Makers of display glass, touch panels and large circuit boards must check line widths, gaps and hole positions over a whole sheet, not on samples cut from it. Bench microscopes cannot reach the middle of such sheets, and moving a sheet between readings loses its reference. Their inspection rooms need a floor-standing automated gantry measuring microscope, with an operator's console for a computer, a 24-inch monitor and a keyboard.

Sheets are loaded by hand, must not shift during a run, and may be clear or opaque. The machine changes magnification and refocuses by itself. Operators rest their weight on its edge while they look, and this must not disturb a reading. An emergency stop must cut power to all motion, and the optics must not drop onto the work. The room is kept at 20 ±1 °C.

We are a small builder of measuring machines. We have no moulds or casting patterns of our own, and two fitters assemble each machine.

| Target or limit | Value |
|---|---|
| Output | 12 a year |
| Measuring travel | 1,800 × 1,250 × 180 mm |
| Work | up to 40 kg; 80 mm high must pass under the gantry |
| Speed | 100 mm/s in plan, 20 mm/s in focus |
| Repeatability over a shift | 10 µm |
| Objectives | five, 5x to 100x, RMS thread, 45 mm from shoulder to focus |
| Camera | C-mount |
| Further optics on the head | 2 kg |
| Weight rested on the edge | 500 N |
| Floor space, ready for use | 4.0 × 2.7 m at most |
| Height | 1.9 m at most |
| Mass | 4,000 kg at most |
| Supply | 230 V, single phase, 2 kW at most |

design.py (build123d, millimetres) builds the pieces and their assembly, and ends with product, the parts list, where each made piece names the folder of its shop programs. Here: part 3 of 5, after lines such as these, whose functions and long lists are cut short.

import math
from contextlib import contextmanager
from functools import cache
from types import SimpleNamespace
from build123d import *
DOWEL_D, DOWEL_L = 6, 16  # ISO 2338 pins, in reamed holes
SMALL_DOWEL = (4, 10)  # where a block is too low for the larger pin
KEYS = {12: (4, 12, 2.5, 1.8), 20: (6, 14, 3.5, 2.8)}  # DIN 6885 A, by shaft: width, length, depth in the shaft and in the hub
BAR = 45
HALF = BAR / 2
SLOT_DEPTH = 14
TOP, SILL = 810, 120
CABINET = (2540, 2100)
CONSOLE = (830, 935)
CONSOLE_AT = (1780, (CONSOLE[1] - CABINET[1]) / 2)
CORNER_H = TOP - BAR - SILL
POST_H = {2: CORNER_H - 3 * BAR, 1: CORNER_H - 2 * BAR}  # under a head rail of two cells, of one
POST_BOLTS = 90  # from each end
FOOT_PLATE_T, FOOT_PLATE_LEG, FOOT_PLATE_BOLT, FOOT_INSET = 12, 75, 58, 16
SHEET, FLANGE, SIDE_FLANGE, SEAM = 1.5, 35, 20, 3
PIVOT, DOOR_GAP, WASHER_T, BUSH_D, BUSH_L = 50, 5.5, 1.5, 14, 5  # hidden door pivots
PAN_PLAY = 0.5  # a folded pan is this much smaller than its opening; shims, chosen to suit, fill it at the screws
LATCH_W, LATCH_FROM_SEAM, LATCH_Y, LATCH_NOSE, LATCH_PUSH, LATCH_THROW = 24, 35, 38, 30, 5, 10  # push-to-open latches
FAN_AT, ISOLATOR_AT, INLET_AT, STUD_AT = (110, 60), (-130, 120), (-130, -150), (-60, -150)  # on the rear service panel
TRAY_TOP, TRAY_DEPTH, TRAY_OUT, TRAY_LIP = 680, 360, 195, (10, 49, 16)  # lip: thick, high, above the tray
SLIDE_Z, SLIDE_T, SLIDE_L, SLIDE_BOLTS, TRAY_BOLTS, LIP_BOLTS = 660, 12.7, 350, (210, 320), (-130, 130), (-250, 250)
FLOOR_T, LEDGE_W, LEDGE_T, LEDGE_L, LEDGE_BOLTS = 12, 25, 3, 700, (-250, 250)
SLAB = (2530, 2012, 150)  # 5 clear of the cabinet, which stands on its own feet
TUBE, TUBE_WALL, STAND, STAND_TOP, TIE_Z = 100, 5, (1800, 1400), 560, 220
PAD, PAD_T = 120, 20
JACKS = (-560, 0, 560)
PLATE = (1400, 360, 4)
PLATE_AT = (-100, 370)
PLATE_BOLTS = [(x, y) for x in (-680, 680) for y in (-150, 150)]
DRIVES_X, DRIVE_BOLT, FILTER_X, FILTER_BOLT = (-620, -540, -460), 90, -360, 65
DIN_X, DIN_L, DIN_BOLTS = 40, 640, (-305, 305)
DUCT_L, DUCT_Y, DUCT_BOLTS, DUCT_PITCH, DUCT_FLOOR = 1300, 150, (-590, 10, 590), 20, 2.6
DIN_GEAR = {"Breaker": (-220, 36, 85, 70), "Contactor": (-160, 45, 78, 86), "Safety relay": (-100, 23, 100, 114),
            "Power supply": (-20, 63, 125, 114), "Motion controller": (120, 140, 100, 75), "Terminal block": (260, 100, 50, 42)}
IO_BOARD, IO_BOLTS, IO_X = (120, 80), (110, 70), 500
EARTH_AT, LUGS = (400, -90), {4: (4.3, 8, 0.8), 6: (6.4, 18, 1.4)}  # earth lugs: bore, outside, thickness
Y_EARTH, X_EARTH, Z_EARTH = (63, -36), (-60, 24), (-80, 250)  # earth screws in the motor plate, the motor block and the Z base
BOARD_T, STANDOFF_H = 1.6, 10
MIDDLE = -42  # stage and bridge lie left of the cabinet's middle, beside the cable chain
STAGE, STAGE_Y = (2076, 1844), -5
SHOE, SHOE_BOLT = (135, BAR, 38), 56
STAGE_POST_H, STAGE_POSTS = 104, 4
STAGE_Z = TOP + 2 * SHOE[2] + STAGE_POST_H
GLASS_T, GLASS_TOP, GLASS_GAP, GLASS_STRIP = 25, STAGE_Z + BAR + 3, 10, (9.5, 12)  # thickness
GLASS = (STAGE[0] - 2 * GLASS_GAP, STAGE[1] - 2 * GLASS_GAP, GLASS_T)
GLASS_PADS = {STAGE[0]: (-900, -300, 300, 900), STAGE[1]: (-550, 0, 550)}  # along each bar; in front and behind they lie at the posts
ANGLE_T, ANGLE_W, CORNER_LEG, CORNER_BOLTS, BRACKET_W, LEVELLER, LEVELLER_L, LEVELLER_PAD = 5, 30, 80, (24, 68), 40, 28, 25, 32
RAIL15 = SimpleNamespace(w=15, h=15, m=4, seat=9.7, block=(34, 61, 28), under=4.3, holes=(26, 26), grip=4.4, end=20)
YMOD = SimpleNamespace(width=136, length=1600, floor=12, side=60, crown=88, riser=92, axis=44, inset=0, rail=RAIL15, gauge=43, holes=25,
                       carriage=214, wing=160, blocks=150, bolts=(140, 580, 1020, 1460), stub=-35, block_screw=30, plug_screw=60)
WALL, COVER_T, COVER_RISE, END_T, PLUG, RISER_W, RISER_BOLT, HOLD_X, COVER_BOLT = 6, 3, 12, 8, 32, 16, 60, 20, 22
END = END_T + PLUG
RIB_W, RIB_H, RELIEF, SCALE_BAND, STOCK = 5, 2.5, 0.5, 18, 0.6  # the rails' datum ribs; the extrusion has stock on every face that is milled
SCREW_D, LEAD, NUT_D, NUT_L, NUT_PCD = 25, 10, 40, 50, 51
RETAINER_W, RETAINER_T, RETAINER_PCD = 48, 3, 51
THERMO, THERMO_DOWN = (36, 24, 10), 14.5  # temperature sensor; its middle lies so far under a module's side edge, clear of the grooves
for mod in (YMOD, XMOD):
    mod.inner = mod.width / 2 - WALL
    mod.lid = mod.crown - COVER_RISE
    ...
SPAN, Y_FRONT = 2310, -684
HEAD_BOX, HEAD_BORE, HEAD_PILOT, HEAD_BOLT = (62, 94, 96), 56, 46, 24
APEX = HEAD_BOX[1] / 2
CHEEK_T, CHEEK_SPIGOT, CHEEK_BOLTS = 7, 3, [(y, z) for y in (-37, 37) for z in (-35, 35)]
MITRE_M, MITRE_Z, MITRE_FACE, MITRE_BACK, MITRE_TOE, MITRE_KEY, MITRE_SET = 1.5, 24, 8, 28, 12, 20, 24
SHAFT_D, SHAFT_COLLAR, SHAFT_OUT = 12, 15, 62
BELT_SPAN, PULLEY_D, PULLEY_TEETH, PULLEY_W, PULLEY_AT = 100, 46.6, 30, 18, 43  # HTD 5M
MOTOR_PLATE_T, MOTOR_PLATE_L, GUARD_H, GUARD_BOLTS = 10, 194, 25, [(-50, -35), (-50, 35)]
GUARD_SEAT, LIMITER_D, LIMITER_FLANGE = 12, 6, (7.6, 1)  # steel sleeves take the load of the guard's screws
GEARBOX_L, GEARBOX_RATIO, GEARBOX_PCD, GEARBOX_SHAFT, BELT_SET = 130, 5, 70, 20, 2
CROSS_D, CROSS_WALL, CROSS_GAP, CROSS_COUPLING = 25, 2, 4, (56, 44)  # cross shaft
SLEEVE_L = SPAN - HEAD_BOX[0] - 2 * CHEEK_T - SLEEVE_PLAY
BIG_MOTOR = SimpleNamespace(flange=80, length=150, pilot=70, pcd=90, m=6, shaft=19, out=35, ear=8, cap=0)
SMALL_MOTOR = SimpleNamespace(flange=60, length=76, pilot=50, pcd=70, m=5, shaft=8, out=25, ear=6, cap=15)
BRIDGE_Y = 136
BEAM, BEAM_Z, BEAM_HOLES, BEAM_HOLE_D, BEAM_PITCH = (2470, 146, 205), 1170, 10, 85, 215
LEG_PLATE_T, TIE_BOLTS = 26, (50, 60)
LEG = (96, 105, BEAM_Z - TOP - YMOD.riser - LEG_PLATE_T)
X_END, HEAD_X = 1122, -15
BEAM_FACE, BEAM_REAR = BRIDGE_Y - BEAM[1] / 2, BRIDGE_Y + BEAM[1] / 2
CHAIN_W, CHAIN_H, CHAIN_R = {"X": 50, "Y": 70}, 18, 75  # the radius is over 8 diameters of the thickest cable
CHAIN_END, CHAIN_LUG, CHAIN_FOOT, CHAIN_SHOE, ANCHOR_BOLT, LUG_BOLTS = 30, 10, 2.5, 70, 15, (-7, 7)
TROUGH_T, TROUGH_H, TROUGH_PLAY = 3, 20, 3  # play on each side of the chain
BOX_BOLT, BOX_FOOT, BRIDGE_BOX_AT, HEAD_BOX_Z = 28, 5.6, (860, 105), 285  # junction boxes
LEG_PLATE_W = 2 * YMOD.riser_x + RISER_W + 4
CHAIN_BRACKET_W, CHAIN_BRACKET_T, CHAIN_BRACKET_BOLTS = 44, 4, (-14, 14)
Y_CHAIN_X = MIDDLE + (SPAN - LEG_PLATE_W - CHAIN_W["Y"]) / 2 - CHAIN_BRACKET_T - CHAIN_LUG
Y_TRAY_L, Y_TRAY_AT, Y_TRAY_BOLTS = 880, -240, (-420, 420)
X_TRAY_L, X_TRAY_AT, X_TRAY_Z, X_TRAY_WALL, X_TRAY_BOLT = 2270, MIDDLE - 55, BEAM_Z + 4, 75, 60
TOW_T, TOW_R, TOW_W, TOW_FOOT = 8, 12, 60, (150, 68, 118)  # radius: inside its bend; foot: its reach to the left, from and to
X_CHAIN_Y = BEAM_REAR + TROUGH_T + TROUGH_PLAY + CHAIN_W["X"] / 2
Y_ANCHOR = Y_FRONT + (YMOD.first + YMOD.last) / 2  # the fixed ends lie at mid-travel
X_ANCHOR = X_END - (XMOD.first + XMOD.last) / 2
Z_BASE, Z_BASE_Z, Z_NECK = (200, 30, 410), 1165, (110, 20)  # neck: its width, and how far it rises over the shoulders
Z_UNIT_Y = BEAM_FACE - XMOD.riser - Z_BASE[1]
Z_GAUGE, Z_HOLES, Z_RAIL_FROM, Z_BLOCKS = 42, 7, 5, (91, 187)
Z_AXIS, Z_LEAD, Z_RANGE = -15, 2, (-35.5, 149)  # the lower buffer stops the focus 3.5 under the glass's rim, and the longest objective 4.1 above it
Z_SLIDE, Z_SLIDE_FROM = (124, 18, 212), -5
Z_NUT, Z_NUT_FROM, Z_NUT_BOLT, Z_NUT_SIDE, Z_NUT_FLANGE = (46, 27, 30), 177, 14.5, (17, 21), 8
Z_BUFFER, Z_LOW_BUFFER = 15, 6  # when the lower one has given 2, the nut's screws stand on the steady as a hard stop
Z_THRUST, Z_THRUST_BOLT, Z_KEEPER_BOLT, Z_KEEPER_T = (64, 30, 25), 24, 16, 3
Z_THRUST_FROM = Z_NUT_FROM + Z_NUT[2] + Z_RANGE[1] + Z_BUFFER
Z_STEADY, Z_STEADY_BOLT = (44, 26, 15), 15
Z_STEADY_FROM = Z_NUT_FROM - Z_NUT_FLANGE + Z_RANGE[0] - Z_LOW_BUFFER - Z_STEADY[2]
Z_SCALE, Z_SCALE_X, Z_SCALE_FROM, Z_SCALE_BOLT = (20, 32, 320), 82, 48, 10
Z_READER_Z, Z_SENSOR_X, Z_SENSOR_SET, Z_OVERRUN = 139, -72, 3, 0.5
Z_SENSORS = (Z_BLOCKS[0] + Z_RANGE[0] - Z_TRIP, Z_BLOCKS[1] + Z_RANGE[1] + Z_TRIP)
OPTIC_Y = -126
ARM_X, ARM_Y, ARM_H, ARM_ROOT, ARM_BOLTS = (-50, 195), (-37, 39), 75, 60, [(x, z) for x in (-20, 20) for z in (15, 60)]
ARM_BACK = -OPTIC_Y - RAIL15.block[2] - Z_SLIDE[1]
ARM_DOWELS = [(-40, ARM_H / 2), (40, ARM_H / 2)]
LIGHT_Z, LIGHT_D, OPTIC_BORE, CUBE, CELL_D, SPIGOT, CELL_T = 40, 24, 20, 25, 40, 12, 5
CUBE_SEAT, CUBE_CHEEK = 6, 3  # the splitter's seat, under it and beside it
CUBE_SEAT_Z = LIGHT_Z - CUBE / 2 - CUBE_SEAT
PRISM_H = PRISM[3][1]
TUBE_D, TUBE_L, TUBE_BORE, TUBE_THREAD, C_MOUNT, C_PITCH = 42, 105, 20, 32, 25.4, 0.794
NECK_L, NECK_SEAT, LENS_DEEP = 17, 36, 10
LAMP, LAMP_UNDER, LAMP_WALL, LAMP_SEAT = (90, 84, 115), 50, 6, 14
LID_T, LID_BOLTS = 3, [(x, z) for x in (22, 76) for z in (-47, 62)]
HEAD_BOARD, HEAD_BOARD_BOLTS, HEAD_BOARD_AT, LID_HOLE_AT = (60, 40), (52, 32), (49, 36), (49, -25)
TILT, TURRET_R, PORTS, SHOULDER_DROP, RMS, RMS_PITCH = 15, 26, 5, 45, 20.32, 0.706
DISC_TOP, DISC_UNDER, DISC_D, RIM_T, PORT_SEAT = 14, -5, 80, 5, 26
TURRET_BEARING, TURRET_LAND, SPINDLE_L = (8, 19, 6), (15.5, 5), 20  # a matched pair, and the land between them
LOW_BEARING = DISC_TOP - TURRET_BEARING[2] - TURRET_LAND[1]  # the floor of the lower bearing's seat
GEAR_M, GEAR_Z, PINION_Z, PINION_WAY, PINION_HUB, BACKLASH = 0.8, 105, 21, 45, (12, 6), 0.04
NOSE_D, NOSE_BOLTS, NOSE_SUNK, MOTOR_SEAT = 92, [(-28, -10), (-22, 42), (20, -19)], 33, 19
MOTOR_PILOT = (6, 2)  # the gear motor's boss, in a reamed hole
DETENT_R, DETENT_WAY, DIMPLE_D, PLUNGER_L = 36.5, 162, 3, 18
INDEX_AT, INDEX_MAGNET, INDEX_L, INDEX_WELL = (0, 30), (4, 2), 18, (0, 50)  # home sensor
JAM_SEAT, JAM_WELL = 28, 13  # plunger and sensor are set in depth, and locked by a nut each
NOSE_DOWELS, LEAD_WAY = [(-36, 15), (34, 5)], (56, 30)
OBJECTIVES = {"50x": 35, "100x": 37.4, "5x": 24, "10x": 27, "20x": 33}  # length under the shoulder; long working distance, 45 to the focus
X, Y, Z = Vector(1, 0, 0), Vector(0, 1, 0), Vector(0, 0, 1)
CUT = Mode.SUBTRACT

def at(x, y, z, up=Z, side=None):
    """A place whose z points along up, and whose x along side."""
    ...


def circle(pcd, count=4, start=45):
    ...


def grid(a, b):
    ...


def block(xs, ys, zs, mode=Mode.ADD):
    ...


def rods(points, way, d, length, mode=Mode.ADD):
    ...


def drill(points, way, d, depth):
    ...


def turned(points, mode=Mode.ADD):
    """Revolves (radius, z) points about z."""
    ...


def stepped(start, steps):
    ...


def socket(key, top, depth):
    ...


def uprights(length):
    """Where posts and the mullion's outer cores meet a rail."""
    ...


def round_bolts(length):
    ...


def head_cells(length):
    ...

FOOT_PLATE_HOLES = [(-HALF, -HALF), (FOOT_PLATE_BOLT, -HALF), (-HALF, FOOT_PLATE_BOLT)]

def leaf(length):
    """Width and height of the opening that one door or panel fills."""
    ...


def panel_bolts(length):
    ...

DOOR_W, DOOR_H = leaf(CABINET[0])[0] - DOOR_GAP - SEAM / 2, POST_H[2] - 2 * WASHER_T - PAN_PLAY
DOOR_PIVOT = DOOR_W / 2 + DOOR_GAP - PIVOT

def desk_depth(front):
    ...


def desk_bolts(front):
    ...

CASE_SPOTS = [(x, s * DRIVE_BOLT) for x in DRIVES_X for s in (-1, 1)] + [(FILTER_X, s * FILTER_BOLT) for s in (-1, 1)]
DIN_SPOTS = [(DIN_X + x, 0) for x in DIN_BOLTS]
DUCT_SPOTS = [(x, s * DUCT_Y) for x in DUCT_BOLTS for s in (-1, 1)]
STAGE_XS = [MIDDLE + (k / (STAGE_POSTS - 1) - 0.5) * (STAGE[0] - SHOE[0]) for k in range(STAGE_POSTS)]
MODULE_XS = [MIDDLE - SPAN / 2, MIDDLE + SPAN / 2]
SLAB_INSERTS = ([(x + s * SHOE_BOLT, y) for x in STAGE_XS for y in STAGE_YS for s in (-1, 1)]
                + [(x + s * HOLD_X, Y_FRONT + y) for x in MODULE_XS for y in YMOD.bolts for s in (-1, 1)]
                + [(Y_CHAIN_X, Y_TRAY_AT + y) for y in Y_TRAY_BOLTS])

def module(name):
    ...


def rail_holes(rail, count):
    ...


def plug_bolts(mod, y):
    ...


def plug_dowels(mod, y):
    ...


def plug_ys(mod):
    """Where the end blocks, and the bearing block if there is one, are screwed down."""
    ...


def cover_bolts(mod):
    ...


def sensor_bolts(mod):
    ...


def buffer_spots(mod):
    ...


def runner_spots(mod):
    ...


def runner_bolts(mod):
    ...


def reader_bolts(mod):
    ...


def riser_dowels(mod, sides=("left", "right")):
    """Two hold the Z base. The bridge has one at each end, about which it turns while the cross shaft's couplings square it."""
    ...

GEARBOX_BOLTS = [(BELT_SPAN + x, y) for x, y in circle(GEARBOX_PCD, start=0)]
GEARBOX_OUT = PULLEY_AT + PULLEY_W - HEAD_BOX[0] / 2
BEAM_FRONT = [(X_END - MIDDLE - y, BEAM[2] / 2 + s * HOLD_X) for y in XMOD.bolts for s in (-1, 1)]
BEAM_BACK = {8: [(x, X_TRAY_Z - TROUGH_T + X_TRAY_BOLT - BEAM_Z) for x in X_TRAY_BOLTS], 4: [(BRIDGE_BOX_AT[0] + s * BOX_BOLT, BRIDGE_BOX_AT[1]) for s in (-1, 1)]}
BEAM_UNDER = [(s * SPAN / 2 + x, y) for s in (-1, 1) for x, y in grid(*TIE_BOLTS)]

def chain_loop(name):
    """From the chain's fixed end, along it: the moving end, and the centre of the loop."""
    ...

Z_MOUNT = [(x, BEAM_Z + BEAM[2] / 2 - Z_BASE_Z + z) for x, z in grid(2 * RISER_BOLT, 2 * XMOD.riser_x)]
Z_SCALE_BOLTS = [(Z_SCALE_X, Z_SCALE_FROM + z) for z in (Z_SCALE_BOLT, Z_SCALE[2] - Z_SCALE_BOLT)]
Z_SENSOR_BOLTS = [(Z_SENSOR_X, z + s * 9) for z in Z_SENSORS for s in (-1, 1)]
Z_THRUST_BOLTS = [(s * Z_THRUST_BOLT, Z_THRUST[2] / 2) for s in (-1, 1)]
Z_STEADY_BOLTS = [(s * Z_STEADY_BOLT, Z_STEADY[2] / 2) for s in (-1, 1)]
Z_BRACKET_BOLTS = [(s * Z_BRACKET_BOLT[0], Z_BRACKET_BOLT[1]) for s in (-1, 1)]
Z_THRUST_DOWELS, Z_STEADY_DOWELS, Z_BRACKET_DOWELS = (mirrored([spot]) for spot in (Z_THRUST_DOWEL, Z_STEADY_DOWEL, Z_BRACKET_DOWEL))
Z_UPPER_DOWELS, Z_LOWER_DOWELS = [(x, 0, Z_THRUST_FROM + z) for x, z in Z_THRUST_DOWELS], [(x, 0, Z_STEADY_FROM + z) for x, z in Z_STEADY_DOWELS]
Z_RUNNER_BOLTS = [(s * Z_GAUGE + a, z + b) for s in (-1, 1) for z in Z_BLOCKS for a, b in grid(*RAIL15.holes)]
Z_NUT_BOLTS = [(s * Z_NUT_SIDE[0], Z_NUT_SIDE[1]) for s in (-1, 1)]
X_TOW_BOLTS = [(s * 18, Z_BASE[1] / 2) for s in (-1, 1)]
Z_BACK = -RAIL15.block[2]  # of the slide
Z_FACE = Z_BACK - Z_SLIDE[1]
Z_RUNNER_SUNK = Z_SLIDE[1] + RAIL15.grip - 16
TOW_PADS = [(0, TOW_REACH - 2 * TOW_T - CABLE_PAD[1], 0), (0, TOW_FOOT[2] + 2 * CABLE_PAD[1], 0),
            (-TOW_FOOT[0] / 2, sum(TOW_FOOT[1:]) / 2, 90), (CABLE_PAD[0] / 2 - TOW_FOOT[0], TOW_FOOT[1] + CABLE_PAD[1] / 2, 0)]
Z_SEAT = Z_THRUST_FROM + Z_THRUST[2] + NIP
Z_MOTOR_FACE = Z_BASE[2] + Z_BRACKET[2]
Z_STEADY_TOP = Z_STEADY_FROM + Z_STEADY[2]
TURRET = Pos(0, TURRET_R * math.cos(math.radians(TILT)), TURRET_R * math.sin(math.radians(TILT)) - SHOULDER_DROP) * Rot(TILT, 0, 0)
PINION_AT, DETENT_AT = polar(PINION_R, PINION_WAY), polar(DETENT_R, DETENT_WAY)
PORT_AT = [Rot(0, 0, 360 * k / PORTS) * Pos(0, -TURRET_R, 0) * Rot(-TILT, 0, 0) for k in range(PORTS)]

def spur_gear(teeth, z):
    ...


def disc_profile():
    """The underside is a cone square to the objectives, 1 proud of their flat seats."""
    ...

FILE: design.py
@cache
def make_turret_disc():
    with BuildPart() as disc:
        turned([(0, DISC_UNDER), *disc_profile(), (DISC_D, DISC_TOP - RIM_T), (DISC_D, DISC_TOP), (0, DISC_TOP)])
        drill([(0, 0, DISC_UNDER)], Z, TURRET_LAND[0], DISC_TOP - DISC_UNDER)
        drill([(0, 0, LOW_BEARING)], -Z, TURRET_BEARING[1], LOW_BEARING - DISC_UNDER)
        drill([(0, 0, DISC_TOP)], -Z, *TURRET_BEARING[1:])
        drill([(*INDEX_AT, DISC_TOP)], -Z, INDEX_MAGNET[0] + 0.1, INDEX_MAGNET[1])
        for port in PORT_AT:
            up = Plane(port).z_dir
            drill([port.position], -up, PORT_SEAT, 3)
            drill([port.position - up * 3], up, 19.6, 25)
            drill([port.position - up * 3], up, RMS, 9)
        with Locations(*[(x, y, DISC_TOP) for x, y in circle(2 * DETENT_R, PORTS, DETENT_WAY)]):
            Cone(0, DIMPLE_D / 2, DIMPLE_D / 2, align=(Align.CENTER, Align.CENTER, Align.MAX), mode=CUT)
        extrude(spur_gear(GEAR_Z, DISC_UNDER - 1), DISC_TOP - DISC_UNDER + 2, dir=Z, mode=Mode.INTERSECT)
    return disc.part


@cache
def make_pinion():
    """The hub hangs under the teeth."""
    with BuildPart() as pinion:
        extrude(spur_gear(PINION_Z, 0), RIM_T, dir=Z)
        rods([(0, 0, 0)], -Z, *PINION_HUB)
        drill([(0, 0, RIM_T)], -Z, 3, RIM_T + 6)
        drill([(0, 0, -3)], X, 2.5, 6)
    return pinion.part


@cache
def make_gear_motor():
    with BuildPart() as case:
        stepped(-MOTOR_PILOT[1], [(MOTOR_PILOT[0] - 0.02, 0), (16, 44)])
        drill([(0, 0, -2)], Z, 3.06, 6)
        drill([(0, 0, 4)], Z, 8.1, 5.1)
        drill([(s * 5.5, 0, 0) for s in (-1, 1)], Z, 2, 3.8)
    return case.part


@cache
def make_gear_motor_shaft():
    with BuildPart() as shaft:
        stepped(DISC_TOP - RIM_T - 6 - MOTOR_SEAT, [(3, 4.05), (8, 9.05)])
        block((1, 2), (-2, 2), (-20, -6), CUT)
    return shaft.part


@cache
def make_plunger():
    with BuildPart() as plunger:
        rods([(0, 0, 0)], Z, 5, PLUNGER_L)
        socket(2.5, PLUNGER_L, 2.5)
        drill([(0, 0, 0)], Z, 3.06, 4)
    return plunger.part


@cache
def make_plunger_ball():
    """The plunger's pin; the origin is the centre of its nose."""
    with BuildPart() as ball:
        Sphere(1.5)
        rods([(0, 0, 0)], Z, 2.98, 2.5)
    return ball.part


@cache
def make_objective(length):
    with BuildPart() as objective:
        turned([(7, 4.5), (RMS / 2, 4.5), (RMS / 2, 0), (12.5, 0), (12.5, -5), (13, -5), (13, -11), (12.5, -11), (12.5, 5 - length), (8, -length), (4, -length),
                (4, 1 - length), (0, 1 - length), (0, 2), (7, 2)])
    return objective.part


# ---------------------------------------------------------------- putting it together
AT, BODIES, JOINS, STEPS, DOORS = {}, {"frame": []}, [], [[]], []


def place(name, places, body="frame"):
    """Notes copies of a piece on a body, and gives their names."""
    known = AT.setdefault(name, [])
    names = [f"{name}-{len(known) + k + 1}" for k in range(len(places))]
    known += places
    BODIES.setdefault(body, []).extend(names)
    return names


def toward(frame, way):
    return [round(v, 4) + 0.0 for v in (frame * Pos(way)).position - frame.position]


def fit(name, places, way=Z, travel=60, body="frame", joins=(), via=()):
    """Places copies, and puts them in along way (in their own axes), after the further moves of via; joins: (copy, kind) for each of them."""
    names, steps = place(name, places, body), {}
    for copy, spot in zip(names, places):
        steps.setdefault(tuple(toward(spot, way)), []).append(copy)
        JOINS.extend([copy, other, kind] for other, kind in joins)
    for side, copies in steps.items():
        path = [[v * travel for v in side], *[list(move) for move in via]]
        STEPS[-1].append({"put": copies, **({"path": path} if via else {"from": list(side), "travel": travel})})
    return names


def unit(spot, parts, way=Z, travel=60):
    """A bought unit, whose parts (name, body) go in together."""
    names = [place(name, [spot], body)[0] for name, body in parts]
    STEPS[-1].append({"put": names, "from": toward(spot, way), "travel": travel})
    return names


@contextmanager
def bench(name, way, travel):
    """What is built inside is built aside, and comes in as one."""
    STEPS.append([])
    yield
    steps = STEPS.pop()
    STEPS[-1] += [{"group": name, "steps": steps}, {"put": ["@" + name], "from": list(way), "travel": travel}]


def screws(kind, m, length, places, body="frame", via=()):
    return fit(f"{kind} screw M{m}x{length}", places, Z, length + 14 * bool(via) + 2, body, via=via)


def inward(frame, distance):
    return Vector(toward(frame, Y)) * distance


def earth_screw(m, length, spot, body="frame", via=()):
    fit(f"Earth lug M{m}", [spot], Z, 20, body, via=via)
    screws("Lock washer", m, length, [spot * Pos(0, 0, LUGS[m][2])], body, via)


def slot_nuts(m, places, travel):
    fit(f"Slot nut M{m}", places, X, travel)


def dowels(places, host, body="frame", pins=("Dowel pin", "Diamond pin"), length=DOWEL_L):
    """Pressed halfway into the host; each place lies on its face, and looks outward. The second pin's relief faces the first."""
    first, *second = places
    spots = [first] + [at(*p.position, toward(p, Z), p.position - first.position) for p in second]
    for pin, spot in zip(pins, spots):
        fit(pin, [spot * Pos(0, 0, -length / 2)], Z, length, body, [(host, "press")])


def keyed(name, spot, d, key_z, screw_z, screw_l, body, way=Z):
    """A key, the hub that slides over it, and the set screw that bears on the key."""
    w, _, sunk, _ = KEYS[d]
    fit(f"Key {w}x{w}", [spot * Pos(d / 2 - sunk, 0, key_z)], X, 8, body)
    fit(name, [spot], way, body=body)
    screws("Set", 4, screw_l, [spot * at(d / 2 - sunk + w + screw_l, 0, screw_z, X)], body)


def bearing(kind, spot, outer, inner, way=Z, travel=30, pressed_on=None):
    _, ring = unit(spot, [(f"Bearing {kind} outer", outer), (f"Bearing {kind} inner", inner)], way, travel)
    JOINS.extend([[ring, pressed_on, "press"]] * bool(pressed_on))


def weld(names, others):
    JOINS.extend([a, b, "weld"] for a, b in zip(names, others))


def build_stand():
    """MIG-welded, then painted."""
    corners, beam_z = grid(*STAND), STAND_TOP - TUBE / 2
    ys, rung = (-STAND[1] / 2, STAND[1] / 2), lambda x, z: at(x, (TUBE - STAND[1]) / 2, z, Y, -X)
    legs = fit("Stand leg", [Pos(x, y, SILL + PAD_T) for x, y in corners])
    weld(fit("Stand pad", [Pos(x, y, SILL) for x, y in corners], -Z), legs)
    ties = fit("Stand tie", [at((TUBE - STAND[0]) / 2, y, TIE_Z, X, Y) for y in ys], Y, 400)
    low = fit("Stand rung", [rung(s * STAND[0] / 2, TIE_Z) for s in (-1, 1)], Y, 400)
    beams = fit("Stand beam", [at(-(STAND[0] + TUBE + 40) / 2, y, beam_z, X, Y) for y in ys], Y)
    high = fit("Stand rung", [rung(s * STAND[0] / 2, beam_z) for s in (-1, 0, 1)], Y, 120)
    jacks = [(x, y) for y in ys for x in JACKS] + [(0, 0)]
    pads = fit("Stand pad", [Pos(x, y, STAND_TOP) for x, y in jacks])
    weld(ties * 2 + beams * 2, legs * 2)
    weld([low[0], low[0], low[1], low[1]] + high * 2 + pads, legs + [beams[0]] * 3 + [beams[1]] * 3 + [beams[0]] * 3 + [beams[1]] * 3 + [high[1]])
    fit("Nut M24", [at(x, y, SILL, -Z) for x, y in corners] + [at(x, y, STAND_TOP + PAD_T) for x, y in jacks])
    for spot in [Pos(x, y, 0) for x, y in corners] + [at(x, y, TOP - SLAB[2], -Z) for x, y in jacks]:
        unit(spot, [("Machine foot", "frame"), ("Machine foot pad", "frame")], -Z, 110)


PANEL = at(PLATE_AT[0], -STAND[1] / 2 - TUBE / 2 - PLATE[2], PLATE_AT[1], -Y, X)


def build_board(name, frame, bolts, body="frame"):
    spots = [frame * Pos(x, y) for x, y in grid(*bolts)]
    fit("Spacer", spots, body=body)
    fit(name, [frame * Pos(0, 0, STANDOFF_H)], body=body)
    screws("Button", 3, 6, [p * Pos(0, 0, STANDOFF_H + BOARD_T) for p in spots], body)


def build_electrics():
    on = lambda x, y, z=0: PANEL * Pos(x, y, z)
    with bench("mounting plate", -Y, 250):
        fit("Mounting plate", [PANEL])
        rail, = fit("DIN rail", [on(DIN_X, 0)])
        for name, (x, *_) in DIN_GEAR.items():
            fit(name, [on(x, 0)], X, DIN_L, joins=[(rail, "clamp")])
        screws("Lock washer", 4, 6, [on(x, y, 1) for x, y in DIN_SPOTS])
        fit("Servo drive", [on(x, 0) for x in DRIVES_X])
        fit("Mains filter", [on(FILTER_X, 0)])
        screws("Cap", 4, 10, [on(x, y, 5) for x, y in CASE_SPOTS])
        fit("Wiring duct", [on(0, s * DUCT_Y) for s in (-1, 1)])
        screws("Button", 3, 6, [on(x, y, DUCT_FLOOR) for x, y in DUCT_SPOTS])
        build_board("Interface board", on(IO_X, 0), IO_BOLTS)
        earth_screw(4, 6, on(*EARTH_AT))
    screws("Lock washer", 5, 10, [on(x, y) for x, y in PLATE_BOLTS])


def build_slab():
    with bench("slab", Z, 200):
        slab, = fit("Granite slab", [Pos(0, 0, TOP)])
        fit("Insert M8", [Pos(x, y, TOP) for x, y in SLAB_INSERTS], joins=[(slab, "glue")])
    JOINS.extend([slab, f"Machine foot pad-{k}", "rests"] for k in range(5, 12))

def build_gear_head(apex, side, screw):
    keyed("Mitre gear", apex * at(0, 0, 0, Y, -X), SHAFT_D, MITRE_KEY, MITRE_SET, 5, screw, -Z)
    fit("Gear head", [apex], -Y, 80)
    screws("Cap", 5, 40, [apex * at(x, APEX + END - 10, z, Y) for x, z in grid(2 * HEAD_BOLT, 2 * HEAD_BOLT)], via=[Y * 30, Z * 150])
    shaft = apex * at(0, 0, 0, -X, Z) * Rot(0, 0, 180 / MITRE_Z)
    for s in (1, -1):
        face, driven = apex * at(s * HEAD_BOX[0] / 2, 0, 0, s * X, s * Y), s < 0 and side == "left"
        with bench(f"{side} cheek {s}", s * X, 50):
            fit("Motor plate" if driven else "Head cheek" if s > 0 and side == "right" else "Inner cheek", [face])
            bearing(6001, face * Pos(0, 0, -CHEEK_SPIGOT), "frame", "cross shaft", -Z, pressed_on=f"{side.capitalize()} head shaft-1")
        t = MOTOR_PLATE_T if driven else CHEEK_T
        screws("Button", 5, 20 if driven else 16, [face * Pos(y, z, t) for y, z in CHEEK_BOLTS])
        if s > 0:
            with bench(f"{side} head shaft", -X, 130):
                fit(f"{side.capitalize()} head shaft", [shaft], body="cross shaft")
                keyed("Mitre gear", shaft, SHAFT_D, MITRE_KEY, MITRE_SET, 5, "cross shaft")
    if side == "left":
        box = face * Pos(BELT_SPAN, 0, 0)
        earth_screw(4, 8, face * at(*Y_EARTH, 0, -Z))
        *_, sun = unit(box, [("Gearbox", "frame"), ("Gearbox output", "gearbox output"), ("Gearbox input", "Y rotor")], -Z)
        screws("Button", 5, 20, [face * Pos(x, y, MOTOR_PLATE_T) for x, y in GEARBOX_BOLTS])
        rotor = fit_motor("Servo", BIG_MOTOR, box * Pos(0, 0, -GEARBOX_L) * Rot(0, 0, 180), "frame", "Y rotor")
        JOINS.append([sun, rotor, "clamp"])
        keyed("Shaft pulley", shaft * Pos(0, 0, PULLEY_AT), SHAFT_D, PULLEY_W / 2, PULLEY_W / 2, 12, "cross shaft")
        keyed("Gearbox pulley", box * Pos(0, 0, GEARBOX_OUT - PULLEY_W), GEARBOX_SHAFT, PULLEY_W / 2, PULLEY_W / 2, 8, "gearbox output")
        # the endless belt goes on together with its pulleys
        STEPS[-1].append({"put": place("Belt", [box * Pos(-BELT_SPAN / 2, 0, GEARBOX_OUT - PULLEY_W / 2)]), "in_place": "wound"})
        fit("Belt guard", [face * Pos(0, 0, MOTOR_PLATE_T)])
        sleeves = [face * Pos(-y, z, MOTOR_PLATE_T) for y, z in GUARD_BOLTS]
        fit("Guard sleeve", sleeves)
        screws("Cap", 4, 20, [p * Pos(0, 0, GUARD_SEAT + LIMITER_FLANGE[1]) for p in sleeves])


def fit_motor(name, size, spot, fixed, turning):
    *_, rotor = unit(spot, [(f"{name} motor", fixed), *[(f"{name} encoder cap", fixed)] * bool(size.cap), (f"{name} rotor", turning)], -Z)
    screws("Cap", size.m, 20 if size.m == 6 else 16, [spot * at(x, y, -size.ear, -Z) for x, y in circle(size.pcd)], fixed)
    return rotor


def build_module(name, side, frame, position, fixed, moving, screw):
    """position: of the carriage, from the drive end."""
    mod, up = module(name), toward(frame, Z)
    rail, on = mod.rail, lambda x, y, z, way=Z, turn=None: frame * at(x, y, z, way, turn)
    nut_y, thrust, far = position + mod.carriage / 2, mod.thrust, frame * Pos(0, mod.length, 0) * Rot(0, 0, 180)
    with bench(f"{side} module", X if side == "right" else up, 130):
        body, = fit(f"{name} module body", [frame], body=fixed)
        fit(f"{name} rail", [on(s * mod.gauge, mod.rail_from, mod.floor) for s in (-1, 1)], body=fixed)
        screws("Cap", rail.m, 20, [on(s * mod.gauge, mod.rail_from + y, mod.floor + rail.seat) for s in (-1, 1) for y in rail_holes(rail, mod.holes)], fixed)
        fit(f"{name} runner", [on(x, position + y, mod.floor) for x, y in runner_spots(mod)], Y, mod.length, moving)
        for spot in plug_ys(mod):
            dowels([on(*p) for p in plug_dowels(mod, spot)], body, fixed)
        fit(f"{name} tape scale", [on(mod.inner, mod.inset + END + 2, mod.reader_z)], -X, 20, fixed, [(body, "glue")])
        fit("Temperature sensor", [on(mod.width / 2, (mod.first + mod.last) / 2, mod.side - THERMO_DOWN, X)], body=fixed, joins=[(body, "glue")])
        with bench(f"{side} screw", up, 100):
            shaft, = place(f"{name} ball screw", [on(0, 0, mod.axis, Y, -X)], screw)
            STEPS[-1].append({"put": [shaft, *place(f"{name} ball nut", [on(0, nut_y, mod.axis, Y)], moving)]})
            with bench(f"{side} carriage", toward(frame, -Y), nut_y + 100):
                carriage, = fit(f"{name} carriage", [on(0, position, 0)], body=moving)
                dowels([on(x, position + y, mod.riser) for x, y in riser_dowels(mod, [side])], carriage, moving)
            screws("Cap", 6, 25, [on(x, nut_y + 12, mod.axis + z, Y) for x, z in circle(NUT_PCD)], moving)
            fit("Read head", [on(mod.inner - 7.5, position - mod.carriage / 2, mod.reader_z, -Y, Z)], body=moving)
            screws("Cap", 3, 20, [on(x, position - mod.carriage / 2 - 15, z, -Y) for x, z in reader_bolts(mod)], moving)
            fit("Bearing retainer", [on(0, thrust, mod.axis, Y)], -Z, 200, fixed)
            for y in (12, 24):
                bearing(7203, on(0, thrust - y, mod.axis, Y), fixed, screw, -Z, 200)
            fit("Bearing block" if mod.inset else "Drive block", [on(0, mod.inset, 0)], -Y, 200, fixed)
            fit("Lock nut", [on(0, thrust - 24, mod.axis, -Y)], Z, 200, screw)
            for x, z in circle(RETAINER_PCD, start=0):
                screws("Lock washer", 4, 10, [on(x, thrust + RETAINER_T, mod.axis + z, Y)], fixed, [Vector(toward(frame, Vector(x, 0, z))) * 4])
            bearing(6203, far * at(0, END - 12, mod.axis, Y), fixed, screw, -Z, pressed_on=shaft)
            fit(f"{name} idle block", [far], -Y, body=fixed)
            fit("Buffer", [end * at(*p, Y) for end in (on(0, mod.inset, 0), far) for p in buffer_spots(mod)], Z, 12, fixed)
            if name == "Y":
                build_gear_head(on(0, -APEX, mod.axis), side, screw)
            else:
                coupling, = fit("X coupling", [on(0, 17, mod.axis, Y)], -Z, body=screw, joins=[(shaft, "clamp")])
                fit("Motor block", [frame], -Y, 80, fixed)
                earth_screw(4, 8, on(X_EARTH[0], 0, X_EARTH[1], -Y), fixed)
                JOINS.append([coupling, fit_motor("Servo", BIG_MOTOR, on(0, 0, mod.axis, Y, -Z), fixed, screw), "clamp"])
        screws("Cap", 8, mod.plug_screw, [on(x, y, mod.lid - 14) for spot in plug_ys(mod) for x, y in plug_bolts(mod, spot)], fixed)
        screws("Cap", rail.m, mod.block_screw, [on(x, position + y, mod.seat + mod.block_screw - rail.grip) for x, y in runner_bolts(mod)], moving)
        s = 1 if name == "X" else -1
        fit("Limit sensor", [on(s * mod.width / 2, y, mod.side - 12, s * X, s * Y) for y in mod.sensors], body=fixed)
        screws("Cap", 3, 20, [on(s * (mod.width / 2 + 15), y, z, s * X) for y, z in sensor_bolts(mod)], fixed)
    screws("Button", 8, 25, [on(s * HOLD_X, y, mod.floor - RELIEF) for s in (-1, 1) for y in mod.bolts], fixed)
    fit(f"{name} module cover", [frame], body=fixed)
    screws("Lock washer", 4, 10, [on(x, y, mod.crown) for x, y in cover_bolts(mod)], fixed)


Y_SHAFT = (Y_FRONT - APEX, TOP + YMOD.axis)  # y and z of the cross shaft
X_FRAME = at(X_END, BEAM_FACE, BEAM_Z + BEAM[2] / 2, -Y, Z)
Z_FRAME = Pos(HEAD_X, Z_UNIT_Y, Z_BASE_Z)
OPTICS = Z_FRAME * Pos(0, OPTIC_Y, Z_SLIDE_FROM)
BRIDGE_BOX, CARRIAGE_BOX = at(MIDDLE + BRIDGE_BOX_AT[0], BEAM_REAR, BEAM_Z + BRIDGE_BOX_AT[1], Y), Z_FRAME * at(0, Z_BASE[1], HEAD_BOX_Z, Y)
CHAINS = {"Y": at(Y_CHAIN_X, Y_ANCHOR, TOP + TROUGH_T, Z, Y), "X": at(X_ANCHOR, X_CHAIN_Y, X_TRAY_Z)}


def build_y_axis():
    left, right = MODULE_XS
    build_module("Y", "left", Pos(left, Y_FRONT, TOP), BRIDGE_Y - Y_FRONT, "frame", "bridge", "left screw")
    first, = fit("Y coupling", [at(left + SHAFT_OUT - 20, *Y_SHAFT, X)], body="cross shaft", joins=[("Left head shaft-1", "clamp")])
    tube, = fit("Cross shaft", [at(left + SHAFT_OUT + CROSS_GAP, *Y_SHAFT, X)], body="cross shaft", joins=[(first, "clamp")])
    fit("Y coupling", [at(right - SHAFT_OUT + 20, *Y_SHAFT, -X)], -Z, body="cross shaft", joins=[(tube, "clamp"), ("Right head shaft-1", "clamp")])
    fit("Shaft guard", [at(left + HEAD_BOX[0] / 2 + CHEEK_T, *Y_SHAFT, X)], Z, SLEEVE_L + 50)
    build_module("Y", "right", Pos(right, Y_FRONT, TOP), BRIDGE_Y - Y_FRONT, "frame", "bridge", "right screw")
    fit("Y chain tray", [at(Y_CHAIN_X, Y_TRAY_AT, TOP, Z, Y)])
    screws("Lock washer", 8, 16, [Pos(Y_CHAIN_X, Y_TRAY_AT + y, TOP + TROUGH_T) for y in Y_TRAY_BOLTS])


def fit_chain(name, fixed, moving):
    frame, (end, loop), kind = CHAINS[name], chain_loop(name), {"X": "Chain", "Y": "Wide chain"}[name]
    anchor, upper = frame * Pos(0, 0, CHAIN_H / 2), frame * Pos(end, 0, CHAIN_H / 2 + 2 * CHAIN_R) * Rot(180 * (name == "Y"), 0, 0)
    fit(f"{kind} anchor", [anchor], body=fixed)
    screws("Button", 4, 5, [anchor * Pos(CHAIN_END / 2, s * ANCHOR_BOLT, CHAIN_FOOT - CHAIN_H / 2) for s in (-1, 1)], fixed)
    fit(f"{kind} bend", [frame * Pos(loop, 0, CHAIN_H / 2 + CHAIN_R)], body=f"{name} chain bend")
    fit(f"{kind} end", [upper], -Y, 2, moving, via=[Z * 150])
    for x in LUG_BOLTS:
        screws("Button", 4, 16, [upper * at(CHAIN_END / 2 + x, CHAIN_W[name] / 2 - 2, 0, -Y)], moving, [Z * 150])


def fit_junction_box(spot, body):
    fit("Junction box", [spot], body=body)
    screws("Cap", 4, 12, [spot * Pos(s * BOX_BOLT, 0, BOX_FOOT) for s in (-1, 1)], body)


def build_bridge():
    frame, plate_z = Pos(MIDDLE, BRIDGE_Y, BEAM_Z), TOP + YMOD.riser
    with bench("bridge", Z, 150):
        beam, = fit("Granite beam", [frame], body="bridge")
        faces = [at(x, -BEAM[1] / 2, z, -Y) for x, z in BEAM_FRONT] + [at(x, BEAM[1] / 2, z, Y) for x, z in BEAM_BACK[8]]
        fit("Insert M8", [frame * p for p in faces], body="bridge", joins=[(beam, "glue")])
        fit("Insert M4", [frame * at(x, BEAM[1] / 2, z, Y) for x, z in BEAM_BACK[4]], body="bridge", joins=[(beam, "glue")])
        fit("Insert M12", [frame * at(x, y, 0, -Z) for x, y in BEAM_UNDER], body="bridge", joins=[(beam, "glue")])
        fit("Granite leg", [Pos(x, BRIDGE_Y, BEAM_Z - LEG[2]) for x in MODULE_XS], -Z, body="bridge")
        fit("Leg plate", [Pos(x, BRIDGE_Y, plate_z) for x in MODULE_XS], -Z, body="bridge")
        screws("Cap", 12, 280, [at(MIDDLE + x, BRIDGE_Y + y, plate_z + 13, -Z) for x, y in BEAM_UNDER], "bridge")
    for s in (-1, 1):
        screws("Cap", 8, 30, [Pos(x + a * YMOD.riser_x, BRIDGE_Y + s * RISER_BOLT, plate_z + LEG_PLATE_T - 10) for x in MODULE_XS for a in (-1, 1)],
               "bridge", [Y * s * 100])
    bracket = at(MODULE_XS[1] - LEG_PLATE_W / 2, BRIDGE_Y, plate_z + LEG_PLATE_T / 2, -X, -Y)
    fit("Chain bracket", [bracket], body="bridge")
    screws("Button", 4, 12, [bracket * Pos(x, 0, CHAIN_BRACKET_T) for x in CHAIN_BRACKET_BOLTS], "bridge")
    fit_chain("Y", "frame", "bridge")
    build_module("X", "beam", X_FRAME, X_END - HEAD_X, "bridge", "carriage", "X screw")
    fit("X chain tray", [Pos(X_TRAY_AT, X_CHAIN_Y, X_TRAY_Z - TROUGH_T)], Y, body="bridge")
    screws("Lock washer", 8, 16, [frame * at(x, BEAM[1] / 2 + TROUGH_T, z, Y) for x, z in BEAM_BACK[8]], "bridge")
    fit_junction_box(BRIDGE_BOX, "bridge")


def sides(centre, size):
    """Front, right, rear and left of a rectangle: a frame (x along, y inward) and a length for each."""
    return [(Pos(*centre) * Rot(0, 0, 90 * k) * Pos(0, -size[1 - k % 2] / 2), size[k % 2]) for k in range(4)]


def round_bar(frame, length, z):
    return frame * at(length / 2, 0, z, -X, -Y)


def build_stage():
    walls, bolt_z, bars = sides((MIDDLE, STAGE_Y), STAGE), STAGE_Z + HALF, {}
    for k in (2, 1, 3, 0):
        frame, length = walls[k]
        posts = [] if k % 2 else [frame * Pos(x - MIDDLE, -HALF, TOP + SHOE[2]) for x in STAGE_XS]
        brackets = list(GLASS_PADS[length])
        with bench(f"stage bar {k + 1}", -Y if k % 2 else Z, STAGE[1] + 200 if k % 2 else 60):
            bars[k], = fit("Stage side bar" if k % 2 else "Stage front bar", [round_bar(frame, length, STAGE_Z)])
            slot_nuts(6, [frame * at(x, 0, bolt_z, Y) for x in brackets + [s * (length / 2 - b) for s in (-1, 1) for b in CORNER_BOLTS]], length)
            if posts:
                heads = [p * at(0, 0, STAGE_POST_H, -Z) for p in posts]
                slot_nuts(8, [p * Pos(s * SHOE_BOLT, 0, -SHOE[2]) for p in heads for s in (-1, 1)], length)
                for n, (foot, head) in enumerate(zip(posts, heads)):
                    with bench(f"stage post {k + 1}.{n + 1}", -Z, 30):
                        fit("Stage post", [foot])
                        fit("Post head", [head], -Z)
                        screws("Cap", 8, 45, [head * at(s * HALF, 0, 12 - SHOE[2], -Z) for s in (-1, 1)])
                screws("Cap", 8, 35, [p * Pos(s * SHOE_BOLT, 0, -12) for p in heads for s in (-1, 1)])
                fit("Post foot", posts, -Z)
                screws("Cap", 8, 45, [p * at(s * HALF, 0, 12 - SHOE[2], -Z) for p in posts for s in (-1, 1)])
                fit("Corner cap", [frame * at(length / 2, 0, STAGE_Z, X, Z), frame * at(-length / 2, 0, STAGE_Z, -X, -Y)], joins=[(bars[k], "glue")])
            fit("Glass bracket", [frame * at(x - BRACKET_W / 2, 0, STAGE_Z, X, Y) for x in brackets], X)
            screws("Button", 6, 14, [frame * at(x, ANGLE_T, bolt_z, Y) for x in brackets])
            fit("Nut M8", [frame * Pos(x, LEVELLER, STAGE_Z + ANGLE_T) for x in brackets], Y, 30)
            fit("Levelling screw", [frame * Pos(x, LEVELLER, GLASS_TOP - GLASS_T) for x in brackets], Z, LEVELLER_L + 5)
        screws("Cap", 8, 40, [p * Pos(s * SHOE_BOLT, 0, -12) for p in posts for s in (-1, 1)], via=[inward(frame, -100)])
    corners = [frame * Pos(-length / 2, 0, STAGE_Z) for frame, length in walls]
    fit("Corner angle", corners)
    screws("Button", 6, 14, [c * p for c in corners for b in CORNER_BOLTS for p in (at(b, ANGLE_T, HALF, Y), at(ANGLE_T, b, HALF, X))])
    for k, (frame, _) in enumerate(walls):
        fit("Side glass strip" if k % 2 else "Front glass strip", [frame * Pos(0, 0, STAGE_Z + BAR)], Z, 20, joins=[(bars[k], "glue")])
    glass, = place("Stage glass", [Pos(MIDDLE, STAGE_Y, GLASS_TOP - GLASS_T)])
    STEPS[-1].append({"put": [glass], "path": [[0, 0, GLASS_T + 10], [0, -STAGE[1] - 100, 0]]})
    JOINS.extend([glass, f"Levelling screw-{k + 1}", "rests"] for k in range(len(AT["Levelling screw"])))
    fit("Temperature sensor", [at(MIDDLE, STAGE_Y + GLASS[1] / 2 - 60, GLASS_TOP - GLASS_T, -Z)], joins=[(glass, "glue")])


def build_z_axis():
    on = lambda x, y, z, way=Z, turn=None: Z_FRAME * at(x, y, z, way, turn)
    front = lambda m, length, spots, y, z=0, body="carriage": screws("Cap", m, length, [on(a, y, z + b, -Y) for a, b in spots], body)
    with bench("Z base", -Y, 60):
        base, = fit("Z base", [Z_FRAME], body="carriage")
        dowels([on(x, y, Z_BASE[2]) for x, y in Z_BRACKET_DOWELS], base, "carriage")
        dowels([on(*p, -Y) for p in Z_UPPER_DOWELS], base, "carriage")
        dowels([on(*p, -Y) for p in Z_LOWER_DOWELS], base, "carriage", ("Small dowel pin", "Small diamond pin"), SMALL_DOWEL[1])
        fit("Z rail", [on(s * Z_GAUGE, 0, Z_RAIL_FROM, -Y) for s in (-1, 1)], body="carriage")
        front(4, 20, [(s * Z_GAUGE, z) for s in (-1, 1) for z in rail_holes(RAIL15, Z_HOLES)], -RAIL15.seat, Z_RAIL_FROM)
        fit_junction_box(CARRIAGE_BOX, "carriage")
        earth_screw(4, 8, on(Z_EARTH[0], Z_BASE[1], Z_EARTH[1], Y), "carriage")
    front(8, 35, Z_MOUNT, 9)
    with bench("tow arm", Y, 400):
        tow, = fit("Tow arm", [on(0, 0, -TOW_T)], body="carriage")
        fit("Cable pad", [on(x, y, -TOW_T, -Z) * Rot(0, 0, turn) for x, y, turn in TOW_PADS], Z, 20, "carriage", [(tow, "glue")])
    screws("Cap", 5, 16, [on(x, y, -TOW_T, -Z) for x, y in X_TOW_BOLTS], "carriage")
    fit_chain("X", "bridge", "carriage")
    fit("Z runner", [on(s * Z_GAUGE, 0, z, -Y) for s in (-1, 1) for z in Z_BLOCKS], Y, 400, "slide")
    axis = lambda z, way=Z: on(0, Z_AXIS, z, way)
    with bench("Z screw", -Y, 60):
        shaft, = place("Z ball screw", [axis(0)], "Z screw")
        STEPS[-1].append({"put": [shaft, *place("Z ball nut", [axis(Z_NUT_FROM)], "slide")]})
        fit("Z nut housing", [on(0, 0, Z_NUT_FROM)], Z, 280, "slide")
        screws("Cap", 4, 16, [on(s * Z_NUT_BOLT, Z_AXIS, Z_NUT_FROM - Z_NUT_FLANGE, -Z) for s in (-1, 1)], "slide")
        fit("Z buffer", [axis(Z_THRUST_FROM - Z_BUFFER)], Z, 100, "carriage", [("Z thrust block-1", "glue")])
        fit("Z thrust block", [on(0, 0, Z_THRUST_FROM)], Z, 80, "carriage")
        for z in (14, 7):
            bearing(708, axis(Z_SEAT - z), "carriage", "Z screw", Z, 60)
        fit("Z lock nut", [axis(Z_SEAT)], body="Z screw")
        fit("Z bearing keeper", [axis(Z_SEAT)], body="carriage")
        screws("Cap", 3, 8, [on(s * Z_KEEPER_BOLT, Z_AXIS, Z_SEAT + Z_KEEPER_T) for s in (-1, 1)], "carriage")
        fit("Z low buffer", [axis(Z_STEADY_TOP)], -Z, 40, "carriage", [("Z steady-1", "glue")])
        bearing(686, axis(Z_STEADY_TOP - 6), "carriage", "Z screw", -Z, pressed_on=shaft)
        fit("Z steady", [on(0, 0, Z_STEADY_FROM)], -Z, body="carriage")
        coupling, = fit("Z coupling", [axis(Z_MOTOR_FACE - 43)], body="Z screw", joins=[(shaft, "clamp")])
    front(5, 35, Z_THRUST_BOLTS, 6 - Z_THRUST[1], Z_THRUST_FROM)
    front(4, 30, Z_STEADY_BOLTS, 6 - Z_STEADY[1], Z_STEADY_FROM)
    fit("Z motor bracket", [on(0, 0, Z_BASE[2])], body="carriage")
    screws("Cap", 6, 50, [on(x, y, Z_MOTOR_FACE - 12) for x, y in Z_BRACKET_BOLTS], "carriage")
    JOINS.append([coupling, fit_motor("Z", SMALL_MOTOR, on(0, Z_AXIS, Z_MOTOR_FACE, -Z, Y), "carriage", "Z screw"), "clamp"])
    fit("Z limit sensor", [on(Z_SENSOR_X, 0, z, -Y, Z) for z in Z_SENSORS], body="carriage")
    front(3, 20, Z_SENSOR_BOLTS, -15)
    fit("Z scale", [on(Z_SCALE_X, 0, Z_SCALE_FROM)], -Y, body="carriage")
    front(4, 35, Z_SCALE_BOLTS, 6 - Z_SCALE[1])
    with bench("Z slide", -Y, 80):
        arm = build_illuminator()
        dowels([OPTICS * at(x, ARM_BACK, z, Y) for x, z in ARM_DOWELS], arm, "slide")
        fit("Z slide", [Z_FRAME], Y, body="slide")
        screws("Cap", 6, 20, [on(x, Z_BACK - 7, Z_SLIDE_FROM + z, Y) for x, z in ARM_BOLTS], "slide")
        fit("Z read head", [on(Z_SLIDE[0] / 2, 0, Z_READER_Z)], X, body="slide")
        screws("Cap", 3, 16, [on(Z_SLIDE[0] / 2 + 9.5, Z_FACE + 7, Z_READER_Z + s * 10, X) for s in (-1, 1)], "slide")
    front(4, 16, Z_RUNNER_BOLTS, Z_FACE + Z_RUNNER_SUNK, body="slide")
    front(5, 20, Z_NUT_BOLTS, Z_FACE + 7, Z_NUT_FROM, "slide")
    build_camera()


def build_turret():
    frame, under = OPTICS * TURRET, DISC_TOP + 1
    drive = frame * Pos(*PINION_AT)
    phase = Rot(0, 0, PINION_WAY + 180 - (0.5 - PINION_WAY * GEAR_Z / 360 % 1) * 360 / PINION_Z)
    base, = fit("Turret base", [frame], body="slide")
    dowels([OPTICS * Pos(x, y) for x, y in NOSE_DOWELS], base, "slide")
    fit("Turret sensor", [frame * Pos(*INDEX_AT, under)], -Z, 20, "slide")
    motor_parts = place("Turret motor", [drive * Pos(0, 0, MOTOR_SEAT)], "slide") + place("Turret motor shaft", [drive * Pos(0, 0, MOTOR_SEAT) * phase], "pinion")
    STEPS[-1].append({"put": motor_parts, "from": toward(frame, Z), "travel": 50})
    screws("Cap", 2, 5, [drive * at(s * 5.5, 0, under + 2, -Z) for s in (-1, 1)], "slide")
    pinion = drive * Pos(0, 0, DISC_TOP - RIM_T) * phase
    fit("Turret pinion", [pinion], -Z, body="pinion")
    screws("Set", 2.5, 5, [pinion * at(6, 0, -3, X)], "pinion")
    detent = frame * Pos(*DETENT_AT)
    plunger = place("Ball plunger", [detent * Pos(0, 0, under)], "slide")
    plunger += place("Plunger ball", [detent * Pos(0, 0, DISC_TOP - DIMPLE_D / 2 + 1.5 * math.sqrt(2))], "detent")
    STEPS[-1].append({"put": plunger, "from": toward(frame, -Z), "travel": 30})
    with bench("turret disc", toward(frame, -Z), 30):
        disc, = fit("Turret disc", [frame], body="turret")
        fit("Turret magnet", [frame * Pos(*INDEX_AT, DISC_TOP - INDEX_MAGNET[1])], Z, 10, "turret", [(disc, "glue")])
        bearing(7198, frame * Pos(0, 0, DISC_TOP - TURRET_BEARING[2]), "turret", "slide")
        fit("Turret sleeve", [frame * Pos(0, 0, LOW_BEARING)], -Z, body="slide")
        bearing(7198, frame * Pos(0, 0, LOW_BEARING - TURRET_BEARING[2]), "turret", "slide", -Z)
    fit("Turret spindle", [frame * at(0, 0, LOW_BEARING - TURRET_BEARING[2], -Z)], body="slide")
    fit("Nut M5", [frame * Pos(*p, JAM_SEAT) for p in (INDEX_AT, DETENT_AT)], Z, 20, "slide")
    for power, port in zip(OBJECTIVES, PORT_AT):
        fit(f"Objective {power}", [frame * port], -Z, 20, "turret")


LAMP_FRAME = OPTICS * Pos(ARM_X[1] + NECK_L, 0, LIGHT_Z)
LID_FRAME = LAMP_FRAME * at(0, (LAMP[1] + LID_T) / 2, 0, -Y)


def build_illuminator():
    on, grip = lambda x, y, z, way=Z: OPTICS * at(x, y, z, way), NECK_SEAT / 2 - 0.02
    arm, = fit("Illuminator", [OPTICS], body="slide")
    with bench("beam splitter", Z, 70):
        holder, = fit("Splitter seat", [on(0, 0, CUBE_SEAT_Z)], body="slide")
        fit("Beam splitter", [on(0, 0, LIGHT_Z - CUBE / 2)], body="slide", joins=[(holder, "glue")])
    screws("Set", 5, 20, [on(0.02 - CELL_D / 2 - 20, 0, CUBE_SEAT_Z + CUBE_SEAT / 2, -X)], "slide")
    with bench("turret", -Z, 60):
        build_turret()
    screws("Cap", 4, 50, [on(x, y, ARM_H - NOSE_SUNK) for x, y in NOSE_BOLTS], "slide")
    neck, = fit("Lamp neck", [on(ARM_X[1], 0, LIGHT_Z, X)], body="slide")
    screws("Set", 5, 20, [on(ARM_X[1] - SPIGOT / 2, grip + 20, LIGHT_Z, Y)], "slide")
    fit("Collector lens", [on(ARM_X[1] + NECK_L + SPIGOT - LENS_DEEP, 0, LIGHT_Z, X)], body="slide", joins=[(neck, "glue")])
    house, = fit("Lamp house", [LAMP_FRAME], X, body="slide")
    screws("Set", 5, 12, [LAMP_FRAME * at(SPIGOT / 2, grip + 12, 0, Y)], "slide")
    fit("LED", [LAMP_FRAME * at(LAMP[0] - LAMP_WALL, 0, 0, -X, Y)], X, body="slide", joins=[(house, "glue")])
    with bench("lamp lid", Y, 40):
        fit("Lamp lid", [LID_FRAME], body="slide")
        fit("Lamp grommet", [LID_FRAME * Pos(*LID_HOLE_AT)], body="slide")
        build_board("Head board", LID_FRAME * Pos(*HEAD_BOARD_AT, LID_T), HEAD_BOARD_BOLTS, "slide")
    screws("Button", 3, 8, [LID_FRAME * at(x, y, 0, -Z) for x, y in LID_BOLTS], "slide")
    return arm


def build_camera():
    on, grip, top = lambda y, z, way=Z: OPTICS * at(0, y, z, way), CELL_D / 2 - 0.02, ARM_H + CELL_T
    cell, = fit("Lens cell", [on(0, ARM_H)], body="slide")
    fit("Tube lens", [on(0, top + SPIGOT - LENS_DEEP)], body="slide", joins=[(cell, "glue")])
    fit("Tube housing", [on(0, top)], body="slide")
    screws("Set", 5, 16, [on(-grip - 16, z, -Y) for z in (ARM_H - SPIGOT / 2, top + SPIGOT / 2)], "slide")
    fit("Camera tube", [on(0, top + PRISM_H)], body="slide")
    fit("Camera", [on(0, top + PRISM_H + TUBE_L)], body="slide")


def leaves(length):
    """The middle of each opening along a wall."""
    w = leaf(length)[0]
    return [s * (1.5 * BAR + k * w / 2) for s in (-1, 1) for k in (1, 3)] if length in CABINET else [0]


def doors(k, length):
    """The openings of a wall that have doors, and each one's hand: all of the cabinet's front, and one at each end of its rear"""
    hands = {0: (1, -1, -1, 1), 2: (0, -1, 0, 1)}[k] if length == CABINET[0] else ()
    return {x: hand for x, hand in zip(leaves(length), hands) if hand}


def pivots(k, length):
    return [(x + hand * (leaf(length)[0] / 2 - PIVOT), hand) for x, hand in doors(k, length).items()]


def panels(k, length):
    return [x for x in leaves(length) if k and x not in doors(k, length)]


def catches(k, length):
    return [x - hand * (leaf(length)[0] / 2 - LATCH_FROM_SEAM) for x, hand in doors(k, length).items()]


# The walls that bring the corner posts. The cabinet's come off the bench with their panels in, and are joined through the end doors' openings
CORNERED = {"Cabinet": (1, 3), "Console": (0, 2)}
SLIDE_FROM = -CABINET[1] / 2 - BAR + TRAY_LIP[0]  # y of the tray's front when it is shut


def build_wall(kind, k, frame, length):
    """One side of the cabinet or console: 0 is the front, 1 the right."""
    cells, half, name = head_cells(length), length / 2, f"{kind} {'side' if k % 2 else 'front'}"
    on, low = lambda x, y, z, way=Z, turn=X: frame * at(x, y, z, way, turn), SILL + BAR
    high, desk_side = low + POST_H[cells], kind == "Console" and k % 2
    fixings = [x + b for x in panels(k, length) for b in panel_bolts(length)] + [x for x, _ in pivots(k, length)]
    inside = LEDGE_BOLTS if desk_side else catches(k, length) + [0] * (k == 2)
    fit(f"{name} sill", [on(-half, -HALF, SILL + HALF, X, Z)])
    slot_nuts(6, [on(x, -HALF, low) for x in fixings] + [on(x, 0, SILL + HALF, Y) for x in inside], length)
    slot_nuts(8, [on(s * (half - FOOT_PLATE_BOLT), -HALF, SILL, -Z) for s in (-1, 1)], length)
    fit(f"{kind} post", [on(s * (half - HALF), -HALF, low, Z, s * X) for s in (-1, 1)])
    fit("Mullion", [on(0, -HALF, low)] * (cells == 2))
    screws("Cap", 8, 50, [on(x - half, -HALF, SILL + SLOT_DEPTH, -Z) for x in uprights(length)])
    if desk_side:
        slot_nuts(8, [on(x - half, 0, SLIDE_Z, Y, Z) for x in uprights(length)], 100)
    fit(f"{name} rail", [on(-half, -HALF, high + cells * HALF, X, Z)], X)
    slot_nuts(6, [on(x, -HALF, high, -Z) for x in fixings], length)
    screws("Cap", 8, 90 if cells == 2 else 50, [on(x - half, -HALF, TOP - BAR - SLOT_DEPTH) for x in uprights(length)])
    with bench(f"{kind} round {k + 1}", Z, 30):
        fit(f"{name} round", [round_bar(frame, length, TOP - BAR)])
        slot_nuts(8, [on(x - half, -HALF, TOP - BAR, -Z) for x in round_bolts(length)], length)
        if desk_side:
            slot_nuts(6, [on((2 - k) * y, 0, TOP - HALF, Y) for y in desk_fixings()], length)
    screws("Cap", 8, 85 if cells == 2 else 40, [on(x - half, -HALF, high + SLOT_DEPTH, -Z) for x in round_bolts(length)], via=[inward(frame, -100)])
    if k in CORNERED[kind]:
        for s in (-1, 1):
            corner = on(s * half, 0, SILL, Z, -Y if s > 0 else -X)
            with bench(f"{kind} corner {k + 1}.{s}", toward(frame, s * X), 30):
                post, = fit("Corner post", [corner])
                slot_nuts(8, [corner * at(*p, z - SILL, way, Z) for z in post_bolts(cells) for p, way in (((0, HALF), -X), ((HALF, 0), -Y))], CORNER_H)
                fit("Corner cap", [corner * Pos(0, 0, CORNER_H)], joins=[(post, "glue")])
        corner_screws(frame, length)
    if kind == "Cabinet":
        build_panels(kind, k, frame, length)


def post_bolts(cells):
    return [SILL + BAR + z for z in (POST_BOLTS, POST_H[cells] - POST_BOLTS)]

def corner_screws(frame, length):
    screws("Cap", 8, 40, [frame * at(s * (length / 2 - BAR + SLOT_DEPTH), -HALF, z, -s * X) for s in (-1, 1) for z in post_bolts(head_cells(length))],
           via=[inward(frame, -100)])


def desk_middle(front):
    return (CONSOLE[1] - desk_depth(front)) / 2 * (-1 if front else 1)


def desk_fixings():
    return [desk_middle(front) + y for front in (True, False) for y in desk_bolts(front)]


def earth_stud(walls):
    return walls[2][0] * at(0, 0, SILL + HALF, Y)


def build_frame(kind, centre, size):
    walls = sides(centre, size)
    for k in (0, 1, 3, 2):
        frame, length = walls[k]
        with bench(f"{kind} wall {k + 1}", toward(frame, -Y), 60):
            build_wall(kind, k, frame, length)
    for k in CORNERED[kind]:
        corner_screws(*walls[k - 1])
    corners = [frame * Pos(-length / 2, 0, SILL) for frame, length in walls]
    fit("Foot plate", corners, -Z, 40)
    screws("Button", 8, 30, [c * at(*FOOT_PLATE_HOLES[0], -FOOT_PLATE_T, -Z) for c in corners])
    screws("Button", 8, 25, [c * at(x, y, -FOOT_PLATE_T, -Z) for c in corners for x, y in FOOT_PLATE_HOLES[1:]])
    fit("Nut M16", [c * at(FOOT_INSET, FOOT_INSET, -FOOT_PLATE_T, -Z) for c in corners])
    for c in corners:
        unit(c * Pos(FOOT_INSET, FOOT_INSET, -SILL), [("Foot", "frame"), ("Foot pad", "frame")], -Z, 60)
    earth_screw(6, 12, earth_stud(walls), via=[-Z * 100])
    return walls


def leaf_place(frame, length, x, hand=-1):
    """The play is at the top."""
    return frame * at(x, -BAR, SILL + BAR + (leaf(length)[1] - PAN_PLAY) / 2, Y, hand * X)


def build_panels(kind, k, frame, length, way_out=()):
    for x in panels(k, length):
        spot = leaf_place(frame, length, x)
        if kind == "Cabinet" and k == 2 and x == leaves(length)[2]:
            build_service_panel(spot)
        else:
            fit(f"{kind} {'side' if k % 2 else 'rear'} panel", [spot], -Z)
        under_rail = [frame * at(x + b, -HALF, SILL + BAR + leaf(length)[1], -Z, Y) for b in panel_bolts(length)]
        fit("Shim", under_rail, X, 45, via=way_out)
        screws("Lock washer", 6, 12, [spot * at(b, s * ((leaf(length)[1] - PAN_PLAY) / 2 - SHEET), HALF, -s * Y) for b in panel_bolts(length) for s in (-1, 1)],
               via=[inward(frame, 45), *way_out])


def build_service_panel(spot):
    with bench("service panel", Y, 100):
        fit("Service panel", [spot])
        fit("Fan", [spot * Pos(*FAN_AT, SHEET)])
        screws("Lock washer", 4, 10, [spot * at(FAN_AT[0] + x, FAN_AT[1] + y, 0, -Z) for x, y in grid(105, 105)])
        fit("Isolator handle", [spot * Pos(*ISOLATOR_AT)], -Z)
        fit("Isolator", [spot * Pos(*ISOLATOR_AT, SHEET)])
        fit("Mains gland", [spot * Pos(*INLET_AT)], -Z)
        fit("Gland nut", [spot * Pos(*INLET_AT, SHEET)])
        screws("Lock washer", 4, 8, [spot * at(*STUD_AT, 0, -Z)])
        fit("Earth lug M4", [spot * Pos(*STUD_AT, SHEET)])
        fit("Nut M4", [spot * Pos(*STUD_AT, SHEET + LUGS[4][2])])


def build_cabinet():
    walls = build_frame("Cabinet", (0, 0), CABINET)
    ends = ((SILL + BAR, Z), (SILL + BAR + POST_H[2], -Z))
    for k in (0, 2):
        frame, length = walls[k]
        for (x, hand), catch in zip(pivots(k, length), catches(k, length)):
            name, spots, under = f"door {len(DOORS) + 1}", [frame * at(x, -HALF, z, way) for z, way in ends], [inward(frame, 45), -Z * 700]
            latch = frame * at(catch, 0, SILL + HALF, Y, -X)
            unit(latch, [("Door catch", "frame"), ("Door plunger", f"{name} latch")])
            screws("Button", 6, 14, [latch * Pos(0, 0, 5)], via=[-Z * 100])
            fit("Door washer", spots)
            spot = leaf_place(frame, length, x - hand * DOOR_PIVOT, hand)
            with bench(name, toward(spot, -Z), 60):
                door, = fit("Door", [spot], body=name)
                fit("Door brace", [spot * at(0, SHEET - DOOR_H / 2, HALF, Y)], -Y, BAR, name, [(door, "weld")])
            fit("Door pivot", spots, Z, 20, via=under)
            screws("Button", 6, 14, [p * Pos(0, 0, BUSH_L) for p in spots], via=under)
            DOORS.append((name, spots[0].position, hand, latch * Pos(0, LATCH_Y, -LATCH_NOSE)))


TRAY_AT = (CONSOLE_AT[0], SLIDE_FROM - TRAY_OUT + TRAY_DEPTH / 2)
DESK = {front: Pos(CONSOLE_AT[0] - PAN_PLAY / 2, CONSOLE_AT[1] + desk_middle(front), TOP) for front in (True, False)}
FLOOR_Z = SILL + BAR
COMPUTER_AT, MONITOR_AT, KEYBOARD_AT, MOUSE_AT = (1930, -1000), (1790, -270), (1657, -1166), (1998, -1170)
